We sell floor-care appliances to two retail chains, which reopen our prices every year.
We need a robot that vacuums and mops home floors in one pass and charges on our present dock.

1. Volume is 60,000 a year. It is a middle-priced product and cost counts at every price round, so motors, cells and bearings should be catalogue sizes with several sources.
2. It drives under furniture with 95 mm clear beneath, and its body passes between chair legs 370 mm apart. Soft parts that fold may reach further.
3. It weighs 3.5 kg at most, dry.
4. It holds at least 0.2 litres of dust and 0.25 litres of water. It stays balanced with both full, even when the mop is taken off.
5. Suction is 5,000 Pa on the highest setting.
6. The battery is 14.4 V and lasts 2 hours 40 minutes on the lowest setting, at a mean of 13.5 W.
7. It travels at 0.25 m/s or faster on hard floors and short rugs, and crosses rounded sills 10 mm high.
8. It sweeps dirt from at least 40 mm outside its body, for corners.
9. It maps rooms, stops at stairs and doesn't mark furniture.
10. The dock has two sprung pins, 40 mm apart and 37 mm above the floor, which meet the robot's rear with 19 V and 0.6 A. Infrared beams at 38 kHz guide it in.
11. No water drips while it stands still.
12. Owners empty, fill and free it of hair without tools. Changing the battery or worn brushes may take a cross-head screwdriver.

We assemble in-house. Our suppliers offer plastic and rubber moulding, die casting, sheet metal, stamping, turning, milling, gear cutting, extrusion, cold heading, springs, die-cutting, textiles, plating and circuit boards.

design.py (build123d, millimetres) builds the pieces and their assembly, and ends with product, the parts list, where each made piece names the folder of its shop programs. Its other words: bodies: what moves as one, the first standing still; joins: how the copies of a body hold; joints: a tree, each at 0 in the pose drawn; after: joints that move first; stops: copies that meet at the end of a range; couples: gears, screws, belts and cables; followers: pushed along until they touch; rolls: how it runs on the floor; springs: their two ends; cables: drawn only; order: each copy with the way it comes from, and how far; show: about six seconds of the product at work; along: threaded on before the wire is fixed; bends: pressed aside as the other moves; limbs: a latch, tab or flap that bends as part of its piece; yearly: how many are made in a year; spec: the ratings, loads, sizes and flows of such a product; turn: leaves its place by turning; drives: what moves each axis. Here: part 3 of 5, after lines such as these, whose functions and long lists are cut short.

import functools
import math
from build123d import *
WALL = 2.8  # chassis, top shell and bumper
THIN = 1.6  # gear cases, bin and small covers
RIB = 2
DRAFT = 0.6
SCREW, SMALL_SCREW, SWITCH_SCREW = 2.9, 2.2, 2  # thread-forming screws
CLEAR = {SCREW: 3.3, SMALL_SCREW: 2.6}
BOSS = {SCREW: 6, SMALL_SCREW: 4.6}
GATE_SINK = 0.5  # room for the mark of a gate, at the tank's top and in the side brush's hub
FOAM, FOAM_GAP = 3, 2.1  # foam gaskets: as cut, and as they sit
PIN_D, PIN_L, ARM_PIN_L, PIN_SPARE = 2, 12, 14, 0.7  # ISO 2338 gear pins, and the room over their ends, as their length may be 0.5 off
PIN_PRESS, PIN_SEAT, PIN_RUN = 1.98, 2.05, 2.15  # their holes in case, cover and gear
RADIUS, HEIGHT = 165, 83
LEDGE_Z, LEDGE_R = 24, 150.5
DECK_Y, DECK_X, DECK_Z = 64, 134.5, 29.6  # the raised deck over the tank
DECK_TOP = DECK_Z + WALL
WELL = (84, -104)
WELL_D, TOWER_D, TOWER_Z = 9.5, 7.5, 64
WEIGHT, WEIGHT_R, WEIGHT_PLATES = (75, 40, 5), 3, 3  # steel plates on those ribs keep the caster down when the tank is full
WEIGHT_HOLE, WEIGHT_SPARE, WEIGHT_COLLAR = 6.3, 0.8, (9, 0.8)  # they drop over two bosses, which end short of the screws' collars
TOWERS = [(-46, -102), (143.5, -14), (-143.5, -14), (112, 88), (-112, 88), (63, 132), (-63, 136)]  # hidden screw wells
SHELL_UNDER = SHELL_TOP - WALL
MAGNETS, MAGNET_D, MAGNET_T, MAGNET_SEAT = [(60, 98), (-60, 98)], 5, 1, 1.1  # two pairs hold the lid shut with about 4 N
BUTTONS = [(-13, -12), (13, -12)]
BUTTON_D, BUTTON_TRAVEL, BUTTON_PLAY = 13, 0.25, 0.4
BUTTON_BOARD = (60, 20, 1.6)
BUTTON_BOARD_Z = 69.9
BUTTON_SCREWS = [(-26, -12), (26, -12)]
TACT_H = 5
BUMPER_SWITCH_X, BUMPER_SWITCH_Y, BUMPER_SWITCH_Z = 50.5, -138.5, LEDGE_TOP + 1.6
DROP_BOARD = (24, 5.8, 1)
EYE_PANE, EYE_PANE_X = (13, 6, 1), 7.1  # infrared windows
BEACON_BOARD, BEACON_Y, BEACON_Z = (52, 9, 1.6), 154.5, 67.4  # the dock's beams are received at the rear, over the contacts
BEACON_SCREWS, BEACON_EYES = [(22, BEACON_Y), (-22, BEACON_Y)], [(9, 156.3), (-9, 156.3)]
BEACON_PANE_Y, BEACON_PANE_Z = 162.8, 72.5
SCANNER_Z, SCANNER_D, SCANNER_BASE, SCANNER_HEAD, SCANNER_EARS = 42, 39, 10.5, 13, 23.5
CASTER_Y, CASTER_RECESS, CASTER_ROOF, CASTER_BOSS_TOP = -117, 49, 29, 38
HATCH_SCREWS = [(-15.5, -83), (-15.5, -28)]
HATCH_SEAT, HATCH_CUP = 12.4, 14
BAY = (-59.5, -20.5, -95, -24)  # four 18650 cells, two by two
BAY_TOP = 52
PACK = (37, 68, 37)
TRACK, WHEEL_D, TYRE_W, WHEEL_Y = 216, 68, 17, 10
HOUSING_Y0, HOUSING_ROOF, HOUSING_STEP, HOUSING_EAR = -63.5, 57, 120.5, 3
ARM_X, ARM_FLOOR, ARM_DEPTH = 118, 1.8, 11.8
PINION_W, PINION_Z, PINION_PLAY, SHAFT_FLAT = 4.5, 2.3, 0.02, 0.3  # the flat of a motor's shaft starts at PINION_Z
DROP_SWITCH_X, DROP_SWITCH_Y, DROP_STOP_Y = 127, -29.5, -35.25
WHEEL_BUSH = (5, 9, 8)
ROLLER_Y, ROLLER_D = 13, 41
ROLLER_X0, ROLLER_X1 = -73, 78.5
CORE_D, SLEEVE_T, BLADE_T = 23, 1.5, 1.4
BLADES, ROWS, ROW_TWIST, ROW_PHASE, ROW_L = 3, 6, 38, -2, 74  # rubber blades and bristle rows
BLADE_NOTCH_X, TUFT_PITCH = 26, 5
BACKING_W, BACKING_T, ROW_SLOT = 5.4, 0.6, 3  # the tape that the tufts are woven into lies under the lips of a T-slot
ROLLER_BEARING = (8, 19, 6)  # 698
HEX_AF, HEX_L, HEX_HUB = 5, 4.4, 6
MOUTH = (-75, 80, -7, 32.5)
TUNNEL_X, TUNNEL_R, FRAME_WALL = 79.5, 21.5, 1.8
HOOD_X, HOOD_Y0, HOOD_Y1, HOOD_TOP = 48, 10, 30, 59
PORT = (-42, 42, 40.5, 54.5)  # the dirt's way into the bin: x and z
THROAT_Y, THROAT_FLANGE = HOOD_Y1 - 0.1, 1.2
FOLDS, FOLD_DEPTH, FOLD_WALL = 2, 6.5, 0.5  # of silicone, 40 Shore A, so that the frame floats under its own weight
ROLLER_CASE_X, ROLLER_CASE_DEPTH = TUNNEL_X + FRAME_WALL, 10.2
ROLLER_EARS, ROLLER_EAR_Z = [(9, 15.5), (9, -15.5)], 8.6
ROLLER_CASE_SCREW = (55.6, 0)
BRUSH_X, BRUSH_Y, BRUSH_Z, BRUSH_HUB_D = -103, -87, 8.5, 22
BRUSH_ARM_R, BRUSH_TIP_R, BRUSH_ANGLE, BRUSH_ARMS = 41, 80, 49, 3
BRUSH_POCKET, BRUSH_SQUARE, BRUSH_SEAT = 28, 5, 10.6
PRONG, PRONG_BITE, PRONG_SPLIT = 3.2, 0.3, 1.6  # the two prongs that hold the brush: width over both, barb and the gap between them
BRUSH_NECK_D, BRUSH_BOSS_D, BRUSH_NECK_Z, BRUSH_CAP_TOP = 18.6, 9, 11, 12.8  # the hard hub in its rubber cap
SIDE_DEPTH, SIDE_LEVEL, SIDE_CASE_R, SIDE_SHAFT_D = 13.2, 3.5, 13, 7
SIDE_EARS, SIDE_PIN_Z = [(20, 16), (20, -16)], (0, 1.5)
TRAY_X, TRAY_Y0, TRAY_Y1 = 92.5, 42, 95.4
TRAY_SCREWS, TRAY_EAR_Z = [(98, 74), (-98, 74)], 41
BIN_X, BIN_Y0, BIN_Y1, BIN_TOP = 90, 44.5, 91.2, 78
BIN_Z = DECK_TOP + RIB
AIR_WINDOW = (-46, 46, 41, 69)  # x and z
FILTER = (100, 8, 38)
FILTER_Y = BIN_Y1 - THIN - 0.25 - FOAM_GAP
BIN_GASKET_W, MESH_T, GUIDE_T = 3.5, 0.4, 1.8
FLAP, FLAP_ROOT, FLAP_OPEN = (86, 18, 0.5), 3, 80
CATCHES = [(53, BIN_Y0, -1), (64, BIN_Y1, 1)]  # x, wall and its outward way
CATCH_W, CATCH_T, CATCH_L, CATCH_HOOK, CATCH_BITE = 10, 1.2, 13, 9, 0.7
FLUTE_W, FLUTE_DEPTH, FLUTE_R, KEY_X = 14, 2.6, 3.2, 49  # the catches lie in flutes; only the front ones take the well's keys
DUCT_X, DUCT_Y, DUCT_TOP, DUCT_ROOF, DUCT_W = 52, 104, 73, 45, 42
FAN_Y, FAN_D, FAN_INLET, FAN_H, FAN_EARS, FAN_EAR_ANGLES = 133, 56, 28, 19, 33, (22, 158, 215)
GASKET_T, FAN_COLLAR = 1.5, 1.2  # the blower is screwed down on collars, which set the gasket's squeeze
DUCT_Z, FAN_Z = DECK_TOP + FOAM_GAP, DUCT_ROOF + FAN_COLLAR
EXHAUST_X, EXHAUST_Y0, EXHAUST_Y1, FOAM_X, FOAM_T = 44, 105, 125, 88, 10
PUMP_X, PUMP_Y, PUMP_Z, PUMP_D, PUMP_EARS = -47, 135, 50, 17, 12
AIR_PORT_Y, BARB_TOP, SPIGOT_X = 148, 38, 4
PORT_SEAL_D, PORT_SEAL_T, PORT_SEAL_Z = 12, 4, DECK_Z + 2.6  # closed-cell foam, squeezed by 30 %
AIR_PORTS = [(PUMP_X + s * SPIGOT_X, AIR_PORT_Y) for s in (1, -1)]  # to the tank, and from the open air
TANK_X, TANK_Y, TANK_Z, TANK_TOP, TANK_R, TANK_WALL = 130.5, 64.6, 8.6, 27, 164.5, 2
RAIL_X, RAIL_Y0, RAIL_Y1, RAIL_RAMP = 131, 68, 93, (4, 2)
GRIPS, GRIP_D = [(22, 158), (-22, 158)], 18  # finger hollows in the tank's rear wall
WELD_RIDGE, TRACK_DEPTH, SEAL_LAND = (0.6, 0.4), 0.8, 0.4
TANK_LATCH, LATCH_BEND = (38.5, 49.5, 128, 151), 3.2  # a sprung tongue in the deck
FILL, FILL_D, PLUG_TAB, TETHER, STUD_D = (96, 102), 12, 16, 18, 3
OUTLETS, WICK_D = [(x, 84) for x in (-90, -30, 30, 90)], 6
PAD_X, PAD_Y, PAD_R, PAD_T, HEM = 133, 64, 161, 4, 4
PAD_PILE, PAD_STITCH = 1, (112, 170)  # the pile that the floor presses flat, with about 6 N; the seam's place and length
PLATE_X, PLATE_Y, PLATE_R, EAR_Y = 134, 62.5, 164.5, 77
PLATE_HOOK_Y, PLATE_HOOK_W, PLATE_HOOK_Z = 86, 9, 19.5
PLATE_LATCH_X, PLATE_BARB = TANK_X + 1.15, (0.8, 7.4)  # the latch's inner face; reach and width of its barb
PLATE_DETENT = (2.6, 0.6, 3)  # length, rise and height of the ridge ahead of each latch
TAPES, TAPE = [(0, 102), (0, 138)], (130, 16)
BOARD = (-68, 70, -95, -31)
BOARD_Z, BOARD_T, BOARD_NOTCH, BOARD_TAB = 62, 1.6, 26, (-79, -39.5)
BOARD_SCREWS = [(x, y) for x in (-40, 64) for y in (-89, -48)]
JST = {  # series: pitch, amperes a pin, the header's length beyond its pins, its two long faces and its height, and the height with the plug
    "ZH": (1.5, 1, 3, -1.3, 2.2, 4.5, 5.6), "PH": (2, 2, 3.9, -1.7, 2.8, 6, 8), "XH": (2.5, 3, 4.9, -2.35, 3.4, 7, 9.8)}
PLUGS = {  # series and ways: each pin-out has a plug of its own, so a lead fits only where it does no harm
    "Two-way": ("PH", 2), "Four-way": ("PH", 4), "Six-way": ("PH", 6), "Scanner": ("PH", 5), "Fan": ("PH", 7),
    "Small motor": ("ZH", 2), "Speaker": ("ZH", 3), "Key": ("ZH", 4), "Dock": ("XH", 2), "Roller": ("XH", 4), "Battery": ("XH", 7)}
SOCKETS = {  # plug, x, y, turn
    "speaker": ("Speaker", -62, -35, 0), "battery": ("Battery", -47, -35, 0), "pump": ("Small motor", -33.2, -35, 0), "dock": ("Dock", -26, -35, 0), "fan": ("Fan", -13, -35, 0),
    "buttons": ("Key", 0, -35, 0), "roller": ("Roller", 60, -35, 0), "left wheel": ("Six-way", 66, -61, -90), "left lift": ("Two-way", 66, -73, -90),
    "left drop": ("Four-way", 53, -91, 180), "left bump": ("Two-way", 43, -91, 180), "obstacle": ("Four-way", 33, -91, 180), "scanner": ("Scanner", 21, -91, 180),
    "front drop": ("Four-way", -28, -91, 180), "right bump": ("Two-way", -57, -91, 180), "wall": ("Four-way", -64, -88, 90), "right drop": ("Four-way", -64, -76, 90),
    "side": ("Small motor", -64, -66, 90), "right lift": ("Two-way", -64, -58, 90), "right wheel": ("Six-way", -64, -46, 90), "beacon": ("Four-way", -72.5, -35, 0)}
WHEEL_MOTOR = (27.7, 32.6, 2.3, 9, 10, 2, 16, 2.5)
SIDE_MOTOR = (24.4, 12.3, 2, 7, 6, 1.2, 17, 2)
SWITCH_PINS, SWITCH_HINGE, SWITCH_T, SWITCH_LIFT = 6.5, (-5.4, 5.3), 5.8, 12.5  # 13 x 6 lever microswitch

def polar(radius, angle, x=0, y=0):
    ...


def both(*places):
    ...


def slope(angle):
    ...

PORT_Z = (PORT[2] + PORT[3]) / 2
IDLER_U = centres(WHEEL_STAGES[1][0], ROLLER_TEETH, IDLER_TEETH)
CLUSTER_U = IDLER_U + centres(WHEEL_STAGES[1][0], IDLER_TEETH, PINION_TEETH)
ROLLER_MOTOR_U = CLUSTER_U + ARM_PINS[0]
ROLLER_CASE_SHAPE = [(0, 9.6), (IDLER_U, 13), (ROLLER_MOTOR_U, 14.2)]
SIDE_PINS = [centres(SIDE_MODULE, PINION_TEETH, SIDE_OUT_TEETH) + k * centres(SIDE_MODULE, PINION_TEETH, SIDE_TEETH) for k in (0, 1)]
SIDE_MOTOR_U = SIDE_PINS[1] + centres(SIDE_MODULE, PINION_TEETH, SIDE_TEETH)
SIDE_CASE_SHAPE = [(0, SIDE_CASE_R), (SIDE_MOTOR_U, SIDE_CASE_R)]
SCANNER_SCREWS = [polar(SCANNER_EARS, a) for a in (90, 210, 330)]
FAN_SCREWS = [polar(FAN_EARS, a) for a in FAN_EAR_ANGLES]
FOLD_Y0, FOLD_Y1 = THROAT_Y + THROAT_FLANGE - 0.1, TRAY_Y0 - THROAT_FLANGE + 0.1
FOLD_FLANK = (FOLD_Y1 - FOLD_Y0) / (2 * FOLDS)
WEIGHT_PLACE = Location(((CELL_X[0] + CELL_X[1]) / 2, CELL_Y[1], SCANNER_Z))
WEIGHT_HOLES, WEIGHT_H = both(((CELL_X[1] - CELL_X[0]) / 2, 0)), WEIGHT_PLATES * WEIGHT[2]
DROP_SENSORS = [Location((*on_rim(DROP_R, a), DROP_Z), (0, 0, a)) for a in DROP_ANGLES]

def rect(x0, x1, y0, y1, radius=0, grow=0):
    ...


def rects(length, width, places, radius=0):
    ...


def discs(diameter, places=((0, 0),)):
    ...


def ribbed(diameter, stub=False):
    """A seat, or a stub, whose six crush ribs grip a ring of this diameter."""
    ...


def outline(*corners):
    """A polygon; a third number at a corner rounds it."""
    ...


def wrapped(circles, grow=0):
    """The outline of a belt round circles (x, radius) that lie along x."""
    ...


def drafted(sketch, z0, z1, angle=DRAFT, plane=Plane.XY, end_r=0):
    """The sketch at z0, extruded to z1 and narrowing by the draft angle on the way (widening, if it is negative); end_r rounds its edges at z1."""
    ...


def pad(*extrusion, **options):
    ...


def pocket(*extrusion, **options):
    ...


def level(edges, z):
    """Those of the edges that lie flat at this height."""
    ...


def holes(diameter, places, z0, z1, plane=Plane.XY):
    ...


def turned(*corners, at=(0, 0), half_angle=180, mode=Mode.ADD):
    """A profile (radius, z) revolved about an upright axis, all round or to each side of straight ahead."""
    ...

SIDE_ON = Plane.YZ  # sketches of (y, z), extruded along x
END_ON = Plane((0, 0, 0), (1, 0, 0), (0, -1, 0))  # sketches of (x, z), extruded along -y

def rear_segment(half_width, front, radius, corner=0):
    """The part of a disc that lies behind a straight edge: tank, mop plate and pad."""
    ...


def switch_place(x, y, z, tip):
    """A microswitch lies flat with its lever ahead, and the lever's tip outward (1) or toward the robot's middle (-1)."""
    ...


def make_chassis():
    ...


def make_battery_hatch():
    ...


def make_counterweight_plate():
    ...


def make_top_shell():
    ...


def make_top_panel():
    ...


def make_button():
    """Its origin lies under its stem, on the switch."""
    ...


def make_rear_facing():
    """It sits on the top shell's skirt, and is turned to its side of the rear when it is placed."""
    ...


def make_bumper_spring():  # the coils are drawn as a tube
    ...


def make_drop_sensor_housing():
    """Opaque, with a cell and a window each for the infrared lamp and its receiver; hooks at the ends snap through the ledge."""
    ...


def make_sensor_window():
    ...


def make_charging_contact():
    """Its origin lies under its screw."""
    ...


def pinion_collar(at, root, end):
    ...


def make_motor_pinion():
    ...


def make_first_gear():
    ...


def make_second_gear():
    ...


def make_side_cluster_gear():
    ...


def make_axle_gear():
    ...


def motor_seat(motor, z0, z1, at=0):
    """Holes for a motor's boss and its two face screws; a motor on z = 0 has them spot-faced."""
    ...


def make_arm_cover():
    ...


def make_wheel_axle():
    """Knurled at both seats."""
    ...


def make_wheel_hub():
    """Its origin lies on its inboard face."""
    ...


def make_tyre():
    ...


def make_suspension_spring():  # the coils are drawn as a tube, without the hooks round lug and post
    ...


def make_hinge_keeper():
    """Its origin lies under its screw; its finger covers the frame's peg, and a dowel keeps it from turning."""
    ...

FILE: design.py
def make_roller_gear_cover():
    z0, z1 = ROLLER_CASE_DEPTH, ROLLER_CASE_DEPTH + THIN
    with BuildPart() as cover:
        pad(wrapped(ROLLER_CASE_SHAPE, -0.1) + discs(7, ROLLER_EARS) + rect(6, 12, -15, 15), z0, z1, 0)
        pad((wrapped(ROLLER_CASE_SHAPE, -THIN - 0.1) - wrapped(ROLLER_CASE_SHAPE, -THIN - 1.1)) & rect(CLUSTER_U - 2, ROLLER_MOTOR_U + 5, -30, 30), z0, z0 - 1.2, 0)
        pinion_collar(ROLLER_MOTOR_U, z0, PINION_Z + PINION_W + 0.3)
        pocket(discs(11, [(0, 0), (IDLER_U, 0)]) - discs(5, [(0, 0), (IDLER_U, 0)]), z0, z0 + 0.4, 0)  # room for the gears' gate marks
        pad(discs(4.6, [(IDLER_U, 0), (CLUSTER_U, 0)]), z1, PIN_L + PIN_SPARE + 0.9, 0)
        holes(PIN_SEAT, [(IDLER_U, 0), (CLUSTER_U, 0)], z0, PIN_L + PIN_SPARE)
        holes(CLEAR[SMALL_SCREW], [*ROLLER_EARS, ROLLER_CASE_SCREW], z0, z1)
    return cover.part


def make_roller_core():
    """About z, which is the robot's x; the drive end is at +z."""
    seat = ROLLER_X0 + ROLLER_BEARING[2]
    with BuildPart() as core:
        pad(discs(CORE_D).moved(Rot(Z=15)), ROLLER_X0, ROLLER_X1, 0)
        pocket(ribbed(ROLLER_BEARING[1]), ROLLER_X0, seat, 0)
        pocket(discs(ROLLER_BEARING[1] - 1), seat, ROLLER_X1 - 2.4, 0.52)
        pad(discs(HEX_AF + 5), ROLLER_X1 - 2.4, ROLLER_X1 - HEX_HUB, 2)
        with BuildSketch() as hexagon:
            RegularPolygon(HEX_AF / 2 + 0.1, 6, major_radius=False)
        pocket(hexagon.sketch, ROLLER_X1, ROLLER_X1 - HEX_HUB)
    return core.part


def chevron(section, start=0, end=ROW_L):
    """A section swept from the roller's middle to both ends, turning as it goes."""
    turn = -ROW_TWIST / ROW_L
    face = section.faces()[0].moved(Location((0, 0, start), (0, 0, turn * start)))
    half = Solid.extrude_linear_with_rotation(face, (0, 0, start), (0, 0, end - start), turn * (end - start))
    return [half, half.mirror(Plane.XY)]


def backing(low, high, play=0):
    """The section of a bristle strip's tape, between two heights over the core."""
    return (discs(CORE_D + 2 * high) - discs(CORE_D + 2 * low)) & rect(0, CORE_D, -BACKING_W / 2 - play, BACKING_W / 2 + play)


def make_roller_blades():
    """A thin sleeve with V-shaped blades, and T-slots, shut at both ends, for the bristle strips."""
    r = CORE_D / 2 + SLEEVE_T
    blade = outline((r - 0.5, -BLADE_T / 2 - 0.2), (ROLLER_D / 2, -BLADE_T / 2 + 0.2), (ROLLER_D / 2, BLADE_T / 2 - 0.2), (r - 0.5, BLADE_T / 2 + 0.2))
    slot = backing(-1, BACKING_T + 0.05, 0.1) + rect(CORE_D / 2 - 0.5, r + 1, -ROW_SLOT / 2, ROW_SLOT / 2)
    with BuildPart() as sleeve:
        pad(discs(2 * r).moved(Rot(Z=15)), -ROW_L - 1, ROW_L + 1, 0)
        for k in range(BLADES):
            add(chevron(blade.moved(Rot(Z=k * 360 / BLADES))))
        pocket(discs(ROLLER_D + 4) - discs(ROLLER_D - 9), BLADE_NOTCH_X - 0.8, BLADE_NOTCH_X + 0.8, 0)
        pocket(discs(ROLLER_D + 4) - discs(ROLLER_D - 9), -BLADE_NOTCH_X - 0.8, -BLADE_NOTCH_X + 0.8, 0)
        pocket(discs(CORE_D).moved(Rot(Z=15)), -ROW_L - 2, ROW_L + 2, 0)
        for k in range(ROWS):
            add(chevron(slot.moved(Rot(Z=(k + 0.5) * 360 / ROWS)), 0, ROW_L - 1.5), mode=Mode.SUBTRACT)
    return sleeve.part


def make_bristle_strip():  # two lengths of tape meet in the middle; they are drawn as one, and each tuft as a cone
    with BuildPart() as strip:
        add(chevron(backing(0.02, BACKING_T), 0, ROW_L - 1.7))
        tufts = []
        for k in range(ROW_L // TUFT_PITCH):
            for z in (s * (k + 0.5) * TUFT_PITCH for s in (1, -1)):
                way = Vector(*polar(1, -ROW_TWIST * abs(z) / ROW_L))
                tufts.append(Solid.make_cone(1.05, 1.9, (ROLLER_D - CORE_D) / 2 - 0.4, Plane(way * (CORE_D / 2 + 0.3) + Vector(0, 0, z), z_dir=way)))
        add(tufts)
    return strip.part


def make_idle_cap():
    """About z like the roller: a stub for the bearing, a disc against hair and a square for the frame's slot."""
    back = MOUTH[0] + 0.3
    with BuildPart() as cap:
        pad(discs(CORE_D + 3), back, ROLLER_X0 - 0.6, 0)
        pad(discs(ROLLER_BEARING[0] + 2.4), ROLLER_X0 - 0.6, ROLLER_X0, 0)
        pad(ribbed(ROLLER_BEARING[0], stub=True), ROLLER_X0, ROLLER_X0 + ROLLER_BEARING[2], 0)
        pad(rects(14, 14, [(0, 0)], 1.5), back, -TUNNEL_X - 4.5)
        pocket(rects(10.8, 10.8, [(0, 0)], 1), -TUNNEL_X - 4.5, back)
        pocket(discs(4.4), back, ROLLER_X0 + ROLLER_BEARING[2] - THIN)
    return cap.part


def throat_inside(grow):
    """The throat's bore with its folds, moved outward by grow."""
    with BuildPart() as inside:
        pad(rect(*PORT, 3, grow - 1), -FOLD_Y0, -FOLD_Y1, 0, END_ON)
        for crest in (FOLD_Y0 + (2 * k + 1) * FOLD_FLANK for k in range(FOLDS)):
            for way in (1, -1):
                pad(rect(*PORT, 3, grow - 1 + FOLD_DEPTH), -crest, way * FOLD_FLANK - crest, math.degrees(math.atan2(FOLD_DEPTH, FOLD_FLANK)), END_ON)
    return inside.part

def make_throat():
    """A rubber bellows along y. Each end is buttoned in like a grommet, one into the hood and one into the bin well, so it follows the floating frame."""
    hood, well = THROAT_Y - FRAME_WALL + 0.35, TRAY_Y0 + RIB - 0.2
    with BuildPart() as throat:
        add(throat_inside(FOLD_WALL * math.hypot(1, FOLD_DEPTH / FOLD_FLANK)))
        for y0, y1 in ((hood, THROAT_Y), (TRAY_Y0, well)):  # necks
            pad(rect(*PORT, 3, 0.15), -y0, -y1, 0, END_ON)
        for y in (THROAT_Y, TRAY_Y0 - THROAT_FLANGE):
            pad(rect(*PORT, 3, 1.6), -y, -y - THROAT_FLANGE, 0, END_ON)
        pad(rect(*PORT, 3, 1.4), -hood, THROAT_FLANGE - hood, 45, END_ON)
        pad(rect(*PORT, 3, 2.2), -well, -well - THROAT_FLANGE, 45, END_ON)  # the bin slides over this bevel and seals on its face
        add(throat_inside(0), mode=Mode.SUBTRACT)
        pocket(rect(*PORT, 3, -1), -HOOD_Y0, -BIN_Y1, 0, END_ON)
    return throat.part


# Side brush. The gearbox has x from the brush to the motor, and its origin on the ledge.


def side_ears():
    return discs(7.4, SIDE_EARS) + rect(SIDE_EARS[0][0] - 3, SIDE_EARS[0][0] + 3, -SIDE_EARS[0][1], SIDE_EARS[0][1])


def make_side_gear_case():
    pins = [(u, 0) for u in SIDE_PINS]
    with BuildPart() as case:
        pad(wrapped(SIDE_CASE_SHAPE, 0.1), SIDE_DEPTH, 0, end_r=1.5 * THIN)
        pad(side_ears(), SIDE_DEPTH - THIN, SIDE_DEPTH, 0)
        pocket(wrapped(SIDE_CASE_SHAPE, -THIN + 0.1), SIDE_DEPTH, THIN, end_r=THIN / 2)
        pad(discs(SIDE_SHAFT_D + 4), 0, -7.5)
        pocket(discs(SIDE_SHAFT_D + 0.2), THIN, -7.5)
        for k, pin in enumerate(pins):
            pad(discs(4.6, [pin]), THIN, THIN + 0.4 + k * SIDE_LEVEL)
            holes(PIN_PRESS, [pin], SIDE_PIN_Z[k], SIDE_DEPTH)
        pinion_collar(SIDE_MOTOR_U, THIN, SIDE_DEPTH + THIN - PINION_Z - SIDE_LEVEL - 0.3)
        holes(CLEAR[SCREW], SIDE_EARS, SIDE_DEPTH - THIN, SIDE_DEPTH)
    return case.part


def make_side_gear_cover():
    z0, z1 = SIDE_DEPTH, SIDE_DEPTH + THIN
    with BuildPart() as cover:
        pad(wrapped(SIDE_CASE_SHAPE, 0.1) + side_ears(), z0, z1, 0)
        pad((wrapped(SIDE_CASE_SHAPE, -THIN) - wrapped(SIDE_CASE_SHAPE, -THIN - 1)) & rect(-20, 8, -30, 30), z0, z0 - 1.5, 0)
        pad(discs(2.95), z0, z0 - 4)  # the output gear's upper bearing
        for k, u in enumerate(SIDE_PINS):
            pad(discs(4.6, [(u, 0)]), z0, z0 - 4.4 + k * SIDE_LEVEL)
            holes(PIN_SEAT, [(u, 0)], z0 - 5, SIDE_PIN_Z[k] + PIN_L + PIN_SPARE)
        motor_seat(SIDE_MOTOR, z0, z1, SIDE_MOTOR_U)
        holes(CLEAR[SCREW], SIDE_EARS, z0, z1)
    return cover.part


def brush_arm_path():
    """The lower edge of an arm, as (radius, z)."""
    return (BRUSH_HUB_D / 2 - 1.5, BRUSH_Z + 0.5), (20, BRUSH_Z - 2), (31, 3), (BRUSH_ARM_R, 1.6)


def make_side_brush():
    """The hard hub. Its origin lies on the floor under its middle."""
    top = LEDGE_Z - 3
    with BuildPart() as hub:
        pad(discs(BRUSH_NECK_D), BRUSH_NECK_Z, top)
        pad(discs(BRUSH_BOSS_D), BRUSH_NECK_Z, BRUSH_Z)
        pocket(discs(BRUSH_NECK_D - 3.2) - discs(BRUSH_SQUARE + 5), top, BRUSH_CAP_TOP)
        pocket(discs(2.2, [polar(6.35, 30 + 60 * k) for k in range(6)]), BRUSH_CAP_TOP, BRUSH_NECK_Z, 10)  # the rubber keys into these
        holes(BRUSH_SQUARE + 8, [(0, 0)], BRUSH_SEAT + THIN + 4.3, top)
        pocket(rects(BRUSH_SQUARE + 0.15, BRUSH_SQUARE + 0.15, [(0, 0)], 0.6), top - 3, BRUSH_SEAT + THIN)
        lands = rects(BRUSH_SQUARE, THIN, [(0, 0)]) + rects(THIN, BRUSH_SQUARE, [(0, 0)])  # the seat's corners are sunk for the mark of the gear's gate
        pocket(rects(BRUSH_SQUARE, BRUSH_SQUARE, [(0, 0)], 0.6) - lands, BRUSH_SEAT + THIN, BRUSH_SEAT + THIN - GATE_SINK, 0)
        pocket(discs(6.4), BRUSH_Z - 1, BRUSH_SEAT, 3)
        pocket(rects(PRONG + 0.15, PRONG + 0.15, [(0, 0)]), BRUSH_SEAT, top, 0)  # the gear's prongs snap through here
    return hub.part


def brush_arms_form():
    """Cap and arms, before the hub and the tufts take their room."""
    r, (a, b, c, d) = BRUSH_HUB_D / 2, brush_arm_path()
    with BuildPart() as form:
        turned((0, BRUSH_Z), (r - 2.5, BRUSH_Z, 6), (r, BRUSH_Z + 3), (r - 0.05, BRUSH_CAP_TOP), (0, BRUSH_CAP_TOP))
        arm = outline(a, (*b, 20), (*c, 20), d, (d[0], d[1] + 3.4), (c[0], c[1] + 3.2, 20), (b[0], b[1] + 3.2, 20), (a[0], a[1] + 3.6))
        for k in range(BRUSH_ARMS):
            pad(arm, -2.2, 2.2, 0, END_ON.rotated((0, 0, k * 360 / BRUSH_ARMS)))
    return form.part


def make_side_brush_arms():
    """Soft, so that they fold back at a wall or a rug; one points along +x."""
    with BuildPart() as arms:
        add(brush_arms_form())
        holes(BRUSH_BOSS_D - 1, [(0, 0)], BRUSH_Z, BRUSH_CAP_TOP)
        holes(BRUSH_NECK_D - 1.6, [(0, 0)], BRUSH_CAP_TOP - 0.3, BRUSH_CAP_TOP)
        add([make_side_brush(), *(tuft_root().moved(Rot(Z=k * 360 / BRUSH_ARMS)) for k in range(BRUSH_ARMS))], mode=Mode.SUBTRACT)
    return arms.part


def tuft_root():
    z = brush_arm_path()[-1][1] + 1.85
    return Solid.make_cylinder(0.8, 4, Plane((BRUSH_ARM_R - 4, 0, z), z_dir=(1, 0, 0)))


def make_bristle_tuft():  # the filaments are drawn as one body
    z = brush_arm_path()[-1][1] + 1.7
    with BuildPart() as tuft:
        for x, middle, wide, high in ((BRUSH_ARM_R, z, 2.8, 2.2), (BRUSH_ARM_R + 16, z - 1.2, 3.8, 2), (BRUSH_TIP_R, 0.9, 5.6, 1.8)):
            with BuildSketch(Plane.YZ.offset(x)):
                with Locations((0, middle)):
                    RectangleRounded(wide, high, 0.7)
        loft(ruled=True)
        add(tuft_root())
    return tuft.part


# Dirt and air


def well_outline(inset=0):
    return rect(-TRAY_X - 0.3, TRAY_X + 0.3, TRAY_Y0 - 0.3, TRAY_Y1, 4, -inset)


def make_bin_well():
    top = SHELL_UNDER - 0.2
    with BuildPart() as well:
        pad(well_outline(), DECK_TOP, top)
        for x, y in TRAY_SCREWS:
            pad(rect(math.copysign(TRAY_X - 1, x), x + math.copysign(4, x), y - 4, y + 4, 1), TRAY_EAR_Z, TRAY_EAR_Z + RIB, 0)
        pocket(well_outline(RIB), top, BIN_Z, end_r=RIB / 2)
        pad(rects(1.6, 3.4, both((KEY_X, BIN_Y0 + FLUTE_DEPTH - 2.2))), BIN_Z, BIN_TOP - CATCH_L - 2)  # keys: the wrong way round, the bin stands on them
        holes(8, [(0, (BIN_Y0 + BIN_Y1) / 2)], BIN_Z - 0.6, BIN_Z)  # room for the mark of the bin's sprue
        holes(CLEAR[SCREW], TRAY_SCREWS, TRAY_EAR_Z, TRAY_EAR_Z + RIB)
        pocket(rect(*PORT, 3), -TRAY_Y0 + 1, -TRAY_Y0 - 3, 0, END_ON)
        pocket(rect(*AIR_WINDOW, 3), -TRAY_Y1 + 3, -TRAY_Y1 - 1, 0, END_ON)
    return well.part


def bin_plan(inset=0):
    return rect(-BIN_X, BIN_X, BIN_Y0, BIN_Y1, 4, -inset)


def bin_outline(inset=0):
    """The tub's wall, with its four flutes, which run out in round shoulders."""
    with BuildSketch() as plan:
        add(bin_plan(FLUTE_R) - rects(FLUTE_W + 2 * FLUTE_R, 2 * (FLUTE_DEPTH + FLUTE_R), both(*[(x, y) for x, y, _ in CATCHES]), 1 + FLUTE_R))
        offset(amount=FLUTE_R - inset)
    return plan.sketch


def at_catches(width, *corners):
    """A section (out from the flute's floor, down from the rim) drawn across each of the four catches."""
    section = lambda y, way: outline(*[(y + way * (out - FLUTE_DEPTH), BIN_TOP - down) for out, down in corners])
    return [drafted(section(y, way), x - width / 2, x + width / 2, 0, SIDE_ON)[0] for x, y, way in both(*CATCHES)]


def make_dust_bin():
    lip = FILTER_Y - FILTER[1] - MESH_T - 0.05
    with BuildPart() as tub:
        pad(bin_outline(), BIN_TOP, BIN_Z, end_r=1.5 * THIN)
        pocket(bin_outline(THIN), BIN_TOP, BIN_Z + THIN, end_r=THIN / 2)
        # the guides of filter and mesh
        for side in (1, -1):
            corners = (-3, 0), (0.8, 0, 0.75), (0.8, BIN_Y1 - 1 - lip), (0.8 + GUIDE_T, BIN_Y1 - 1 - lip), (0.8 + GUIDE_T, -GUIDE_T, 0.75 + GUIDE_T), (-3, -GUIDE_T)
            pad(outline(*[(side * (FILTER[0] / 2 + x), lip + y, *radius) for x, y, *radius in corners]), BIN_Z + 1, BIN_TOP - 8, 0.52)
        roots = tub.edges().filter_by(Axis.Z, tolerance=1).filter_by(lambda edge: edge.center().Y > BIN_Y1 - 2 * THIN and abs(abs(edge.center().X) - FILTER[0] / 2 - GUIDE_T) < GUIDE_T / 2 + 0.3)
        fillet(roots, 0.7)
        pocket(rect(*PORT, 3, -1), -BIN_Y0 + 1, -BIN_Y0 - 3, 0, END_ON)
        pocket(rect(*AIR_WINDOW, 3), -BIN_Y1 + 2.2, -BIN_Y1 - 1, 0, END_ON)
        tip = 0.2 + CATCH_BITE
        add(at_catches(CATCH_W - 4, (-0.5, CATCH_HOOK), (tip, CATCH_HOOK), (tip, CATCH_HOOK - 0.4), (-0.5, CATCH_HOOK - 3)))  # square barbs for the cover
    return tub.part


def make_bin_cover():
    """The bin is lifted by the cover's two grips, so its catches hook square; a thumb lifts each by its lip."""
    grips, depth, inner, outer, lip = both((30, 62)), 12, 0.1, 0.2 + CATCH_T, FLUTE_DEPTH - 0.2
    with BuildPart() as cover:
        pad(bin_plan(), BIN_TOP, BIN_TOP + THIN, 0)
        pad(rects(16, 21, grips, 5.6), BIN_TOP, BIN_TOP - depth, 1, end_r=1.5 * THIN)
        fillet([edge for wire in cover.faces().filter_by(Plane.XY).sort_by(Axis.Z)[-2].inner_wires() for edge in wire.edges()], THIN / 2)
        pocket(rects(13, 18, grips, 4), BIN_TOP + THIN, BIN_TOP - depth + THIN, 1, end_r=THIN / 2)
        pad(bin_outline(THIN + 0.1) - bin_outline(THIN + 1.4), BIN_TOP, BIN_TOP - 5, 1)  # a long, close spigot keeps the dust in
        fillet(cover.faces().filter_by(Plane.XY).group_by(Axis.Z)[-2].sort_by(SortBy.AREA)[-1].outer_wire().edges(), THIN / 2)
        pad(rects(1.2, FILTER[1] + 3, both((40, FILTER_Y - FILTER[1] / 2 + 0.5))), BIN_TOP, BIN_Z + THIN + FILTER[2] + 0.25)  # hold filter and mesh down
        add(at_catches(CATCH_W, (inner, 0), (outer, 0), (outer, CATCH_L - 1.2), (lip, CATCH_L - 1.2), (lip, CATCH_L), (outer - 0.2, CATCH_L), (inner + 0.12, CATCH_L - 1.6)))
        add(at_catches(CATCH_W - 3.6, (0, CATCH_HOOK - 3.2), (outer + 0.1, CATCH_HOOK - 3.2), (outer + 0.1, CATCH_HOOK + 0.1), (0, CATCH_HOOK + 0.1)), mode=Mode.SUBTRACT)
    return cover.part


def make_inlet_flap():
    """Flat, as it is cut. It hangs from its glued top edge, on the origin, and keeps the dirt in; about 70 Pa of suction lift it."""
    with BuildPart() as flap:
        pad(rect(-FLAP[0] / 2, FLAP[0] / 2, -FLAP[1], 0, 1.5), 0, FLAP[2], 0)
    return flap.part


def make_filter_mesh():  # the open weave is drawn solid
    """It keeps grit and hair out of the pleats, and is pinched between the filter and its guides."""
    with BuildPart() as mesh:
        pad(rect(-FILTER[0] / 2, FILTER[0] / 2, 0, FILTER[2]), 0, MESH_T, 0)
    return mesh.part


def make_filter():  # frame and porous pleats are drawn as one solid
    with BuildPart() as cartridge:
        Box(*FILTER, align=(Align.CENTER, Align.MAX, Align.MIN))
        pocket(rects(1.6, FILTER[2] - 6, [(3.6 * k, FILTER[2] / 2) for k in range(-12, 13)]), FILTER[1], 2, 5, END_ON)  # pleats
    return cartridge.part


def make_bin_gasket():
    """Flat, as it is cut."""
    x0, x1, z0, z1 = AIR_WINDOW
    with BuildPart() as gasket:
        pad(rect(x0, x1, z0, z1, 3, BIN_GASKET_W) - rect(x0, x1, z0, z1, 3), 0, FOAM, 0)
    return gasket.part


def duct_form(inset):
    t, front = inset, TRAY_Y1 - 3 * inset
    with BuildPart() as form:
        pad(rect(-DUCT_X + t, DUCT_X - t, front - 5, DUCT_Y + 0.3 - t, 3.6 - t), DUCT_Z - t, DUCT_TOP - t, end_r=1.5 * RIB - t)
        pad(rect(-DUCT_W / 2 + t, DUCT_W / 2 - t, DUCT_Y - 5, FAN_Y) + discs(DUCT_W - 2 * t, [(0, FAN_Y)]), DUCT_Z - t, DUCT_ROOF - t, DRAFT if t else -DRAFT, end_r=1.5 * RIB - t if t else 0)
        if not t:
            fillet(level(form.edges(), DUCT_ROOF).filter_by(Axis.X), RIB / 2)
    return form.part


def fan_seat():
    """The plan of the fan's seat with its three ears, about the fan's axis."""
    with BuildSketch() as seat:
        Circle(DUCT_W / 2 + 1)
        for angle in FAN_EAR_ANGLES:
            SlotCenterPoint(polar(FAN_EARS / 2, angle), polar(FAN_EARS, angle), 8)
    return seat.sketch


def make_fan_duct():
    screws = [(x, y + FAN_Y) for x, y in FAN_SCREWS]
    with BuildPart() as duct:
        add(duct_form(0))
        pad(fan_seat().moved(Pos(0, FAN_Y)), DUCT_ROOF - RIB, DUCT_ROOF, 0)
        add(duct_form(RIB), mode=Mode.SUBTRACT)
        pocket(well_outline(-FOAM_GAP), DECK_TOP, SHELL_UNDER)  # its open front and foot lie on gaskets
        holes(FAN_INLET, [(0, FAN_Y)], DUCT_ROOF - RIB, DUCT_ROOF)
        pad(discs(BOSS[SCREW], screws), DUCT_ROOF, FAN_Z, 0)
        holes(CLEAR[SCREW], screws, DUCT_ROOF - RIB, FAN_Z)
    return duct.part


def make_duct_face_gasket():
    """Flat, as it is cut; its origin lies on the deck."""
    high = DUCT_TOP - DECK_TOP
    with BuildPart() as gasket:
        pad(rect(-DUCT_X - 1, DUCT_X + 1, 0, high + 1.5) - rect(-DUCT_X + 4, DUCT_X - 4, 4, high - 3.5, 1), 0, FOAM, 0)
    return gasket.part


def make_duct_foot_gasket():
    def plan(grow):
        return rect(-DUCT_X, DUCT_X, TRAY_Y0, DUCT_Y + 0.3, grow=grow) + rect(-DUCT_W / 2, DUCT_W / 2, TRAY_Y1, FAN_Y, grow=grow) - rect(-DUCT_X, DUCT_X, FAN_Y, RADIUS) + discs(DUCT_W + 2 * grow, [(0, FAN_Y)])

    with BuildPart() as gasket:
        pad((plan(1) - plan(-3.5)) & rect(-RADIUS, RADIUS, TRAY_Y1 + FOAM_GAP, RADIUS), 0, FOAM, 0)
    return gasket.part


def make_fan_gasket():
    with BuildPart() as gasket:
        pad(fan_seat() + discs(12, FAN_SCREWS) - discs(FAN_INLET) - discs(BOSS[SCREW] + 0.6, FAN_SCREWS), 0, GASKET_T, 0)
    return gasket.part


def make_exhaust_foam():
    """Flat, as it is cut."""
    with BuildPart() as foam:
        pad(rect(0, EXHAUST_Y1 - EXHAUST_Y0 + 2, 0, 38, 1), 0, FOAM_T, 0)
    return foam.part


# Water


def tank_outline(inset=0):
    with BuildSketch() as plan:
        add(rear_segment(TANK_X - inset, TANK_Y + inset, TANK_R - inset))
        with Locations(*GRIPS):
            add(discs(GRIP_D + 2 * inset).moved(Rot(Z=90)), mode=Mode.SUBTRACT)
        fillet(plan.vertices(), 4.5 - inset)
    return plan.sketch


def make_water_tank():
    floor = TANK_Z + TANK_WALL
    with BuildPart() as tank:
        pad(tank_outline(), TANK_TOP, TANK_Z)
        # lugs for the mop plate's latches, with a cheek behind and a ridge ahead, over which the plate slides off at about 15 N
        (long, rise, tall), front, rear = PLATE_DETENT, PLATE_HOOK_Y - PLATE_HOOK_W / 2 + 0.2, PLATE_HOOK_Y + PLATE_HOOK_W / 2 + 0.5
        for side in (1, -1):
            pad(rect(side * (TANK_X - 2), side * (TANK_X + 1), front - long - 0.2, rear), PLATE_HOOK_Z, TANK_Z)
            ridge = (0, front), (1, front), (1 + rise, front - long / 2), (1, front - long), (0, front - long)
            pad(outline(*[(side * (TANK_X + x), y) for x, y in ridge]), PLATE_HOOK_Z, PLATE_HOOK_Z - tall)
        pad(rects(4, 1.6, both((TANK_X + 0.5, rear + 0.5))), PLATE_HOOK_Z + 2, TANK_Z)
        pocket(tank_outline(TANK_WALL), TANK_TOP, floor, end_r=TANK_WALL / 2)
        # the energy director: the ridge that melts into the top when they are welded
        wide, high = WELD_RIDGE
        pad(tank_outline((TANK_WALL - wide) / 2) - tank_outline((TANK_WALL + wide) / 2), TANK_TOP, TANK_TOP + high, 30)
        # baffles and the wicks' cups
        pad(rects(1.3, 44, both((74, 108), (14, 124))), floor, TANK_TOP)
        pad(discs(WICK_D + 2.6, OUTLETS), floor, floor + 1.4, 0)
        holes(WICK_D - 0.3, OUTLETS, TANK_Z + 1, floor + 1.4)
        holes(2, OUTLETS, TANK_Z, floor)
    return tank.part


def plug_seat(grow=0):
    """The plan of the recess for the fill plug's brim, tab and tether, about the filler."""
    return discs(FILL_D + 8.6 + 2 * grow) + rect(-2.5, 2.5, 0, TETHER, grow=grow) + discs(7.6 + 2 * grow, [(0, TETHER)]) + rect(-7, 7, -PLUG_TAB - 10, 0, 5, grow)


def make_tank_top():
    top, (x0, x1, _, y1), filler = TANK_TOP + RIB, TANK_LATCH, Plane((*FILL, 0))
    seat, deep, scoop = top - 2.2, top - 5.4, (-7, 7, -PLUG_TAB - 10, 5 - PLUG_TAB, 5)
    with BuildPart() as plate:
        pad(rear_segment(DECK_X - 0.6, TANK_Y + GATE_SINK, TANK_R, 4), TANK_TOP, top, 0)
        pad(tank_outline(TANK_WALL + 0.15) - tank_outline(TANK_WALL + 1.35), TANK_TOP, TANK_TOP - 1.5, 0)  # sets it for welding
        # the filler, with a finger scoop under the plug's tab and a blind hole for its stud
        pad(plug_seat(THIN), TANK_TOP, seat - RIB, 0, filler)
        pad(rect(*scoop, THIN - 0.1) + discs(STUD_D + 3.2, [(0, TETHER)]), seat - RIB, deep - THIN, DRAFT, filler)
        pocket(plug_seat(), top, seat, 0, filler)
        pocket(rect(*scoop, -0.1) + discs(STUD_D, [(0, TETHER)]), seat, deep, DRAFT, filler)
        holes(FILL_D, [FILL], TANK_Z, top)
        # the port seal hangs free in this track, and meets its land only when the tank is on its rails
        x, y = AIR_PORTS[0]
        pocket(outline((TANK_Y, top), (TANK_Y, top - 1.2), (TANK_Y + 2.5, top - TRACK_DEPTH), (y - 10, top - TRACK_DEPTH), (y - 10, top)), x - 7, x + 7, 0, SIDE_ON)
        pad(outline((y - 11, top - TRACK_DEPTH), (y + 7, top - TRACK_DEPTH), (y + 7, top + SEAL_LAND), (y - 6.5, top + SEAL_LAND)), x - 7, x + 7, 0, SIDE_ON)
        holes(1.5, AIR_PORTS[:1], TANK_TOP, top + SEAL_LAND)
        for side in (1, -1):  # the flange rides up onto the rails, and its upper edge clears the deck's rounded corner
            pocket(outline((side * (DECK_X - WALL / 2), top), (side * DECK_X, top), (side * DECK_X, top - WALL / 2)), -TANK_Y, -RADIUS, 0, END_ON)
            pocket(outline((TANK_Y, TANK_TOP), (TANK_Y + 6, TANK_TOP), (TANK_Y, TANK_TOP + 1.2)), side * TANK_X, side * DECK_X, 0, SIDE_ON)
        pad(discs(7, both((110, RAIL_Y0 + 1))), top, DECK_Z - 0.1, 75)  # these bear under the deck, so that the rear can't sag
        pocket(rect(x0, x1, TANK_Y, y1), top, top - TRACK_DEPTH, 0)  # the latch runs in this groove, and clicks over a ridge at its end
        pad(rect(x0, x1, y1 - 7, y1 - 4.7), top - TRACK_DEPTH, top + 0.3, 0)
    return plate.part


def make_fill_plug():
    """It is pulled by its tab, and stays on its tether. Its origin lies under its brim."""
    r = FILL_D / 2
    with BuildPart() as plug:
        turned((0, -3.8), (r - 0.4, -3.8), (r + 0.3, -2.6), (r + 0.3, 0), (r + 3.5, 0), (r + 3.5, 1.8, 0.6), (r - 1.6, 1.8), (r - 1.8, -2), (0, -2))
        pad(rect(-4, 4, -PLUG_TAB, -r - 1, 2) + rect(-2, 2, r + 1, TETHER) + discs(7, [(0, TETHER)]), 0, 1.2, 0)
        pad(discs(STUD_D + 0.4, [(0, TETHER)]), 0, -3, 2)
    return plug.part


def make_wick():
    with BuildPart() as wick:
        pad(discs(WICK_D), 0, 3, 0)
    return wick.part


def make_port_seal():
    with BuildPart() as seal:
        pad(discs(PORT_SEAL_D) - discs(4), 0, PORT_SEAL_T, 0)
    return seal.part


def eared(half_width, front, radius, inset=0, corner=1.5):
    """The plan of mop plate and pad: a segment of a disc, cut back at its two corners."""
    w, ear = half_width - inset, EAR_Y + inset * slope(22.5)
    with BuildSketch() as sketch:
        Circle(radius - inset)
        add(outline(*[(s * x, y) for s in (1, -1) for x, y in ((w, front + inset), (w, ear), (w + 100, ear + 100))[::s]]), mode=Mode.INTERSECT)
        fillet(sketch.vertices(), corner)
    return sketch.sketch


def make_mop_plate():
    top, rim = PAD_T + 2.2, TANK_Z
    with BuildPart() as plate:
        pad(eared(PLATE_X, PLATE_Y, PLATE_R, 0, 3), rim, PAD_T)
        pocket(eared(PLATE_X, PLATE_Y, PLATE_R, RIB + 0.6), rim, top, 0)
        pad(rects(2 * TANK_X - 20, 1.3, [(0, 68), (0, 94)]) + rects(1.3, 62, both((50, 120))), top, rim, 0)  # ribs bear on the tank before and behind the latches
        pocket(rects(2.5, 2.4, [(0, PLATE_Y)]), rim, PAD_T - 1)  # the notch in the front edge
        pocket(rects(TAPE[0] + 1, TAPE[1] + 1, TAPES), PAD_T, PAD_T + 1, 0)
        holes(5, OUTLETS, PAD_T, top)
        # side latches over their windows: the plate snaps on from below, and slides off forward
        lug, hook, (reach, wide) = PLATE_LATCH_X, PLATE_HOOK_Z + 0.1, PLATE_BARB
        pocket(rects(2.6, PLATE_HOOK_W + 1, both((lug - 1.3, PLATE_HOOK_Y))), PAD_T, rim, -DRAFT)
        ties = rects(7, 1.4, both(*[(lug + 4, PLATE_HOOK_Y + k * (PLATE_HOOK_W - 1.4) / 2) for k in (-1, 0, 1)]))  # from their roots to the rim
        pad(ties & eared(PLATE_X, PLATE_Y, PLATE_R, 1), top, rim, 0)
        for side in (1, -1):
            barb = outline(*[(side * (lug + d), z) for d, z in ((0, top), (1.8, top), (1.3, hook + 2), (0.3, hook + 2), (-reach, hook + 0.4), (-reach, hook), (0, hook))])
            pad(barb, -PLATE_HOOK_Y - PLATE_HOOK_W / 2, -PLATE_HOOK_Y + PLATE_HOOK_W / 2, 0, END_ON)
        pocket(rects(2, 2, both(*[(lug - 1, PLATE_HOOK_Y + s * (wide / 2 + 1)) for s in (1, -1)])), hook - 1, hook + 2, 0)  # the barbs are narrower than their arms
    return plate.part


def make_mop_pad():
    """As thick as it is cut; under the robot its pile is pressed flat."""
    with BuildPart() as cloth:
        pad(eared(PAD_X, PAD_Y, PAD_R, HEM), 0, PAD_T + PAD_PILE, 0)
        pocket(rects(PAD_STITCH[1], 1, [(0, PAD_STITCH[0])]), 0, 0.15, 0)
    return cloth.part


def make_pad_binding():
    with BuildPart() as binding:
        pad(eared(PAD_X, PAD_Y, PAD_R) - eared(PAD_X, PAD_Y, PAD_R, HEM), 0, PAD_T - 1, 0)
    return binding.part


def make_tape():
    with BuildPart() as tape:
        pad(rects(*TAPE, [(0, 0)]), 0, 0.5, 0)
    return tape.part


def make_battery_foam():
    with BuildPart() as foam:
        pad(rects(PACK[0] - 6, PACK[1] - 24, [(0, 0)], 2), 0, 3, 0)
    return foam.part


# Boards, bare


def make_main_board():
    (x0, x1, y0, y1), (x, y) = BOARD, BOARD_TAB
    with BuildPart() as board:
        pad(outline(*[(*corner, 2) for corner in ((x0, y0), (x1, y0), (x1, y1), (x, y1), (x, y), (x0, y))]) - discs(2 * BOARD_NOTCH, [(0, CASTER_Y)]), 0, BOARD_T, 0)
        holes(3.2, BOARD_SCREWS, 0, BOARD_T)
    return board.part


def make_button_board():
    with BuildPart() as board:
        pad(rects(*BUTTON_BOARD[:2], [(0, 0)], 1), 0, BUTTON_BOARD[2], 0)
        holes(2.7, [(x, 0) for x, _ in BUTTON_SCREWS], 0, BUTTON_BOARD[2])
    return board.part


def make_beacon_board():
    with BuildPart() as board:
        pad(rects(*BEACON_BOARD[:2], [(0, 0)], 1), 0, BEACON_BOARD[2], 0)
        holes(2.7, [(x, 0) for x, _ in BEACON_SCREWS], 0, BEACON_BOARD[2])
    return board.part


def make_drop_sensor_board():
    with BuildPart() as board:
        pad(rects(*DROP_BOARD[:2], [(0, 0)]), 0, DROP_BOARD[2], 0)
    return board.part


# Bought parts


def pan_screw(d, length, head_d, head_h, pointed):
    r = d / 2
    tip = [(0.1 * d, -length), (r, 0.8 * d - length)] if pointed else [(r - 0.25, -length), (r, 0.25 - length)]
    with BuildPart() as screw:
        turned((0, -length), *tip, (r, 0), (head_d / 2, 0), (head_d / 2, 0.55 * head_h), (0.33 * head_d, head_h), (0, head_h))
        pocket(rects(0.52 * head_d, 0.14 * head_d, [(0, 0)]) + rects(0.14 * head_d, 0.52 * head_d, [(0, 0)]), head_h, 0.45 * head_h, 0)  # cross recess
    return screw.part


def tube(bore, outside, length):
    with BuildPart() as part:
        pad(discs(outside) - discs(bore), 0, length, 0)
    return part.part


def dowel(d, length):
    r = d / 2
    with BuildPart() as pin:
        turned((0, 0), (r - 0.2, 0), (r, 0.2), (r, length - 0.2), (r - 0.2, length), (0, length))
    return pin.part


def motor_can(motor, encoder=False):
    """Its face lies on z = 0 and its screws along y."""
    d, length, shaft, _, boss_d, boss_h, pitch, thread = motor
    r = d / 2
    with BuildPart() as can:
        turned((0, -length), (r - 0.5, -length), (r - 0.5, 2.5 - length), (r, 2.5 - length), (r, 0, 0.9), (boss_d / 2, 0), (boss_d / 2, boss_h), (0, boss_h))
        holes(thread, [(0, s * pitch / 2) for s in (1, -1)], -3, 0)
        pad(discs(boss_d), -length, -length - 1.5, 0)
        pad(rects(2.6, 0.4, [(0, s * 0.33 * d) for s in (1, -1)]), -length, -length - 2.5, 0)  # terminals
        if encoder:  # Hall board, and the cap over its magnet disc
            pad(discs(d - 2), -length - 1.5, -length - 3, 0)
            pad(discs(14), -length - 3, -length - 6, 0)
        holes(shaft + 0.04, [(0, 0)], -length - 0.6, boss_h)
    return can.part


def motor_shaft(motor):
    rear, d, length = -motor[1] - 0.5, motor[2], motor[3]
    with BuildPart() as shaft:
        turned((0, rear), (d / 2, rear), (d / 2, length - 0.2), (d / 2 - 0.2, length), (0, length))
        pocket(rect(d / 2 - SHAFT_FLAT, d, -d, d), PINION_Z, length, 0)
    return shaft.part


def make_switch_case():
    with BuildPart() as case:
        pad(rect(-6.4, 6.4, -1.5, 5, 0.4), 0, SWITCH_T, 0)
        holes(SWITCH_SCREW + 0.1, both((SWITCH_PINS / 2, 0)), 0, SWITCH_T)
        pocket(rect(-2.8, -0.2, 2.2, 5), SWITCH_T / 2 - 0.9, SWITCH_T / 2 + 0.9, 0)
        holes(1.3, [SWITCH_HINGE], SWITCH_T / 2 - 1.7, SWITCH_T / 2 + 1.7)
        pad(rects(0.5, 3.5, [(x, -3.25) for x in (-5.08, 0, 5.08)]), SWITCH_T / 2 - 0.6, SWITCH_T / 2 + 0.6, 0)  # terminals
    return case.part


def make_switch_lever():
    with BuildPart() as lever:
        blade = discs(1.2) + rect(0, 10.8, -0.15, 0.15)
        pad(blade.moved(Location(SWITCH_HINGE, SWITCH_LIFT)), SWITCH_T / 2 - 1.6, SWITCH_T / 2 + 1.6, 0)
        pad(rect(-2.3, -0.7, 4, 6.1), SWITCH_T / 2 - 0.8, SWITCH_T / 2 + 0.8, 0)  # plunger
    return lever.part


def make_tact_switch():
    with BuildPart() as body:
        pad(rects(6, 6, [(0, 0)]), 0, 3.5, 0)
        pad(rects(1.5, 0.7, both((3.7, 2.25), (3.7, -2.25))), 0, 0.3, 0)
        holes(3.6, [(0, 0)], 2.7 - BUTTON_TRAVEL, 3.5)
    return body.part


def make_tact_plunger():
    with BuildPart() as plunger:
        pad(discs(3.5), 2.7, TACT_H, 0)
    return plunger.part


def make_blower():
    """Volute, outlet and motor. Its origin lies under its inlet."""
    out_y = (EXHAUST_Y0 + EXHAUST_Y1) / 2 - FAN_Y
    with BuildPart() as blower:
        turned((0, 0), (FAN_D / 2, 0, 2), (FAN_D / 2, FAN_H, 4), (16, FAN_H), (15, FAN_H + 7), (0, FAN_H + 7))
        pad(rect(0, EXHAUST_X + 6, out_y - 9.5, out_y + 9.5), 0.01, FAN_H - 2, 0)
        pad(fan_seat(), 0, RIB, 0)
        pad(rect(-15, 15, -12, 12, 2), FAN_H + 7, FAN_H + 8.6, 0)  # driver board
        pocket(discs(FAN_D - 4) + rect(0, EXHAUST_X + 7, out_y - 8, out_y + 8), RIB, FAN_H - 3.5, 0)
        holes(FAN_INLET, [(0, 0)], 0, RIB)
        holes(3.05, [(0, 0)], RIB, FAN_H + 4)
        holes(CLEAR[SCREW], FAN_SCREWS, 0, RIB)
    return blower.part


def make_impeller():
    with BuildPart() as impeller:
        pad(discs(FAN_D - 8), FAN_H - 5.5, FAN_H - 4.3, 0)
        with BuildSketch() as vanes:
            with PolarLocations(17, 9):
                Rectangle(15, 1, rotation=35)
        pad(vanes.sketch, RIB + 2, FAN_H - 5.5, 0)
        pad(discs(3), FAN_H - 9, FAN_H + 3.9, 0)
    return impeller.part


def make_scanner_base():
    with BuildPart() as base:
        pad(discs(SCANNER_D), 0, SCANNER_BASE, 0)
        pad(discs(9, SCANNER_SCREWS), 0, RIB, 0)
        holes(CLEAR[SCREW], SCANNER_SCREWS, 0, RIB)
        holes(12.1, [(0, 0)], SCANNER_BASE - 6, SCANNER_BASE)
    return base.part


def make_scanner_head():
    z0 = SCANNER_BASE + 0.1
    with BuildPart() as head:
        turned((0, z0 - 6), (6, z0 - 6), (6, z0), (SCANNER_D / 2 - 1, z0), (SCANNER_D / 2 - 1, z0 + SCANNER_HEAD, 1.5), (0, z0 + SCANNER_HEAD))
        holes(7, both((5, z0 + SCANNER_HEAD / 2)), SCANNER_D / 2 - 5, SCANNER_D, END_ON)  # laser and lens
    return head.part


def make_proximity_sensor():
    with BuildPart() as sensor:
        pad(rects(18, 7.5, [(0, 0)], 1), 0, 1.5, 0)
        pad(rects(5.5, 7.5, both((6.25, 0)), 1), 1.5, 8, 0)
        holes(3.6, both((6.25, 4.7)), 3, 4, END_ON)
        holes(CLEAR[SMALL_SCREW], [(0, 0)], 0, 1.5)
    return sensor.part


def make_infrared_receiver():
    """It looks along +y; its origin lies on the board at its middle pin."""
    with BuildPart() as receiver:
        pad(rect(-2.5, 2.5, -1, 1.8), 0, 6.95, 0)
        with Locations((0, 1.8, 4)):
            Sphere(2)
    return receiver.part


def make_magnet():
    with BuildPart() as magnet:
        pad(discs(MAGNET_D), 0, MAGNET_T, 0)
    return magnet.part


def make_battery_pack():
    with BuildPart() as pack:
        pad(rects(PACK[0], PACK[2], [(0, PACK[2] / 2)], 9.2), -PACK[1] / 2, PACK[1] / 2, 0, END_ON)
    return pack.part


def make_speaker():
    with BuildPart() as speaker:
        turned((0, 0), (8, 0), (8, 1.5), (14, 3), (14, 5), (12.5, 5), (4, 3.6), (0, 4.4))
    return speaker.part


def make_air_pump():
    """Along y, with its origin between the roots of its spigots."""
    with BuildPart() as pump:
        pad(rects(PUMP_D, PUMP_D, [(0, 0)], 5), 0, 15, 0, END_ON)
        pad(discs(PUMP_D - 1.5) & rects(20, 12, [(0, 0)]), 15, 30, 0, END_ON)
        pad(rects(2 * PUMP_EARS + 7, 7, [(0, -12)], 3), -1, 1, 0)
        pad(discs(3.4, both((SPIGOT_X, 0))), 0, -5, 0, END_ON)
        holes(1.5, both((SPIGOT_X, 0)), 4, -5, END_ON)
        holes(CLEAR[SCREW], both((PUMP_EARS, -12)), -1, 1)
    return pump.part


def make_air_hose():
    """Its origin lies at the root of the pump's spigot."""
    reach, drop = AIR_PORT_Y - PUMP_Y, PUMP_Z - PORT_SEAL_Z - 2.1
    with BuildPart() as hose:
        with BuildLine():
            FilletPolyline((0, 0.5, 0), (0, reach, 0), (0, reach, -drop), radius=7.5)
        with BuildSketch(Plane.XZ.offset(-0.5)):
            Circle(2.5)
            Circle(1.5, mode=Mode.SUBTRACT)
        sweep()
    return hose.part

def socket(plug):
    """A JST header with its keyed plug pushed in; its origin lies on the board."""
    series, ways = PLUGS[plug]
    pitch, _, ends, front, back, high, mated = JST[series]
    pins = pitch * (ways - 1)
    half = (pins + ends) / 2
    with BuildPart() as pair:
        pad(rect(-half, half, front, back), 0, high, 0)
        pad(rect(0.1 - half, half - 0.1, front + 0.5, back - 0.8), high, mated, 0)
        pocket(rects(pins + 1, 0.8, [(0, front)]), 2, high, 0)  # keyway
    return pair.part


def make_screw():
    return pan_screw(SCREW, 9.5, 5.5, 2.41, True)


def make_long_screw():
    return pan_screw(SCREW, 13, 5.5, 2.41, True)


def make_collar_screw():
    collar_d, collar_t = WEIGHT_COLLAR
    with BuildPart() as screw:
        add(make_screw())
        pad(discs(collar_d), 0, collar_t, 0)
    return screw.part


def make_small_screw():
    return pan_screw(SMALL_SCREW, 9.5, 4.2, 1.83, True)


def make_short_screw():
    return pan_screw(SMALL_SCREW, 6.5, 4.2, 1.83, True)


def make_switch_screw():
    return pan_screw(SWITCH_SCREW, 10, 3.8, 1.66, True)


def make_motor_screw():
    return pan_screw(WHEEL_MOTOR[7], 4, 5, 2.1, False)


def make_side_motor_screw():
    return pan_screw(SIDE_MOTOR[7], 4, 4, 1.6, False)


# Places

SIDES = (1, -1)  # left, right
OVER = Rot(X=180)
REARWARD = Rot(X=-90)
BAY_MIDDLE = ((BAY[0] + BAY[1]) / 2, (BAY[2] + BAY[3]) / 2)
BUTTON_MIDDLE = (0, BUTTONS[0][1])
TACT_Z = BUTTON_BOARD_Z + BUTTON_BOARD[2]
SWITCHES = [switch_place(s * DROP_SWITCH_X, DROP_SWITCH_Y, HOUSING_ROOF + RIB, -1) for s in SIDES] + [switch_place(s * BUMPER_SWITCH_X, BUMPER_SWITCH_Y, BUMPER_SWITCH_Z, 1) for s in SIDES]
SENSOR_WINDOWS = [place * Pos(s * EYE_PANE_X, 0) for place in DROP_SENSORS for s in SIDES] + [Pos(x, BEACON_PANE_Y, BEACON_PANE_Z) * REARWARD for x, _ in BEACON_EYES]
BEACON = Location((0, BEACON_Y, BEACON_Z))
FLAP_TOP = PORT_Z + FLAP[1] / 2
FLAP_PLACE = Plane((0, BIN_Y0 + THIN + (BIN_TOP - FLAP_TOP) * slope(DRAFT), FLAP_TOP), (-1, 0, 0), (0, *polar(1, DRAFT))).location
BUTTON_SOCKET = Location((*BUTTON_MIDDLE, BUTTON_BOARD_Z)) * OVER


def down(places, z, frame=Location()):
    """Places of screws that are driven down."""
    return [frame * Pos(x, y, z) for x, y in places]


def up(places, z, frame=Location()):
    return [place * OVER for place in down(places, z, frame)]


def face_screws(motor, at=0):
    return [(at, s * motor[6] / 2) for s in SIDES]


def sockets(plug):
    return [Location((x, y, BOARD_Z + BOARD_T), (0, 0, turn)) for kind, x, y, turn in SOCKETS.values() if kind == plug]


if __name__ == "__main__":
    screw, long_screw, small_screw, short_screw = make_screw(), make_long_screw(), make_small_screw(), make_short_screw()
    motor_screw, side_motor_screw, switch_screw, gear_pin = make_motor_screw(), make_side_motor_screw(), make_switch_screw(), dowel(PIN_D, PIN_L)
    arm_gear_pin, magnet, sensor_window, infrared_receiver = dowel(PIN_D, ARM_PIN_L), make_magnet(), make_sensor_window(), make_infrared_receiver()
    motor_pinion, first_gear, second_gear, axle_gear, side_cluster_gear = make_motor_pinion(), make_first_gear(), make_second_gear(), make_axle_gear(), make_side_cluster_gear()
    wheel_motor, wheel_motor_shaft, wheel_bush = motor_can(WHEEL_MOTOR, encoder=True), motor_shaft(WHEEL_MOTOR), tube(*WHEEL_BUSH)
    arm_cover, wheel_axle, wheel_hub, tyre, suspension_spring = make_arm_cover(), make_wheel_axle(), make_wheel_hub(), make_tyre(), make_suspension_spring()
    switch_case, switch_lever, tact_switch, tact_plunger, button = make_switch_case(), make_switch_lever(), make_tact_switch(), make_tact_plunger(), make_button()
    drop_sensor_housing, drop_sensor_board, proximity_sensor = make_drop_sensor_housing(), make_drop_sensor_board(), make_proximity_sensor()
    bumper_spring, charging_contact, hinge_keeper, wick, tape = make_bumper_spring(), make_charging_contact(), make_hinge_keeper(), make_wick(), make_tape()
    bristle_strip, bristle_tuft, air_hose, bin_gasket = make_bristle_strip(), make_bristle_tuft(), make_air_hose(), make_bin_gasket()
    counterweight_plate, collar_screw, rear_facing = make_counterweight_plate(), make_collar_screw(), make_rear_facing()
    headers = {plug: socket(plug) for plug in PLUGS}
    wheel_face = TRACK / 2 - TYRE_W / 2 - ARM_X
    roller_level, side_level = THIN + 0.5, THIN + 2 * SIDE_LEVEL
    brush = Location((BRUSH_X, BRUSH_Y, 0), (0, 0, BRUSH_ANGLE))
    assembly = Compound(children=[
        Location() * make_chassis(),  # Chassis-1
        Location() * make_battery_hatch(),  # Battery hatch-1
        *[place * screw for place in up(HATCH_SCREWS, HATCH_SEAT)],  # Hatch screw
        Location((*BAY_MIDDLE, BAY_TOP - 2 - PACK[2])) * make_battery_pack(),  # Battery pack-1
        Location((*BAY_MIDDLE, BAY_TOP - 3)) * make_battery_foam(),  # Battery foam-1
        *[WEIGHT_PLACE * Pos(0, 0, k * WEIGHT[2]) * counterweight_plate for k in range(WEIGHT_PLATES)],  # Counterweight plate
        *[place * collar_screw for place in down(WEIGHT_HOLES, WEIGHT_H, WEIGHT_PLACE)],  # Counterweight screw
        Location() * make_top_shell(),  # Top shell-1
        *[place * screw for place in up([WELL, *TOWERS], TOWER_Z)],  # Shell screw
        Location() * make_top_panel(),  # Top panel-1
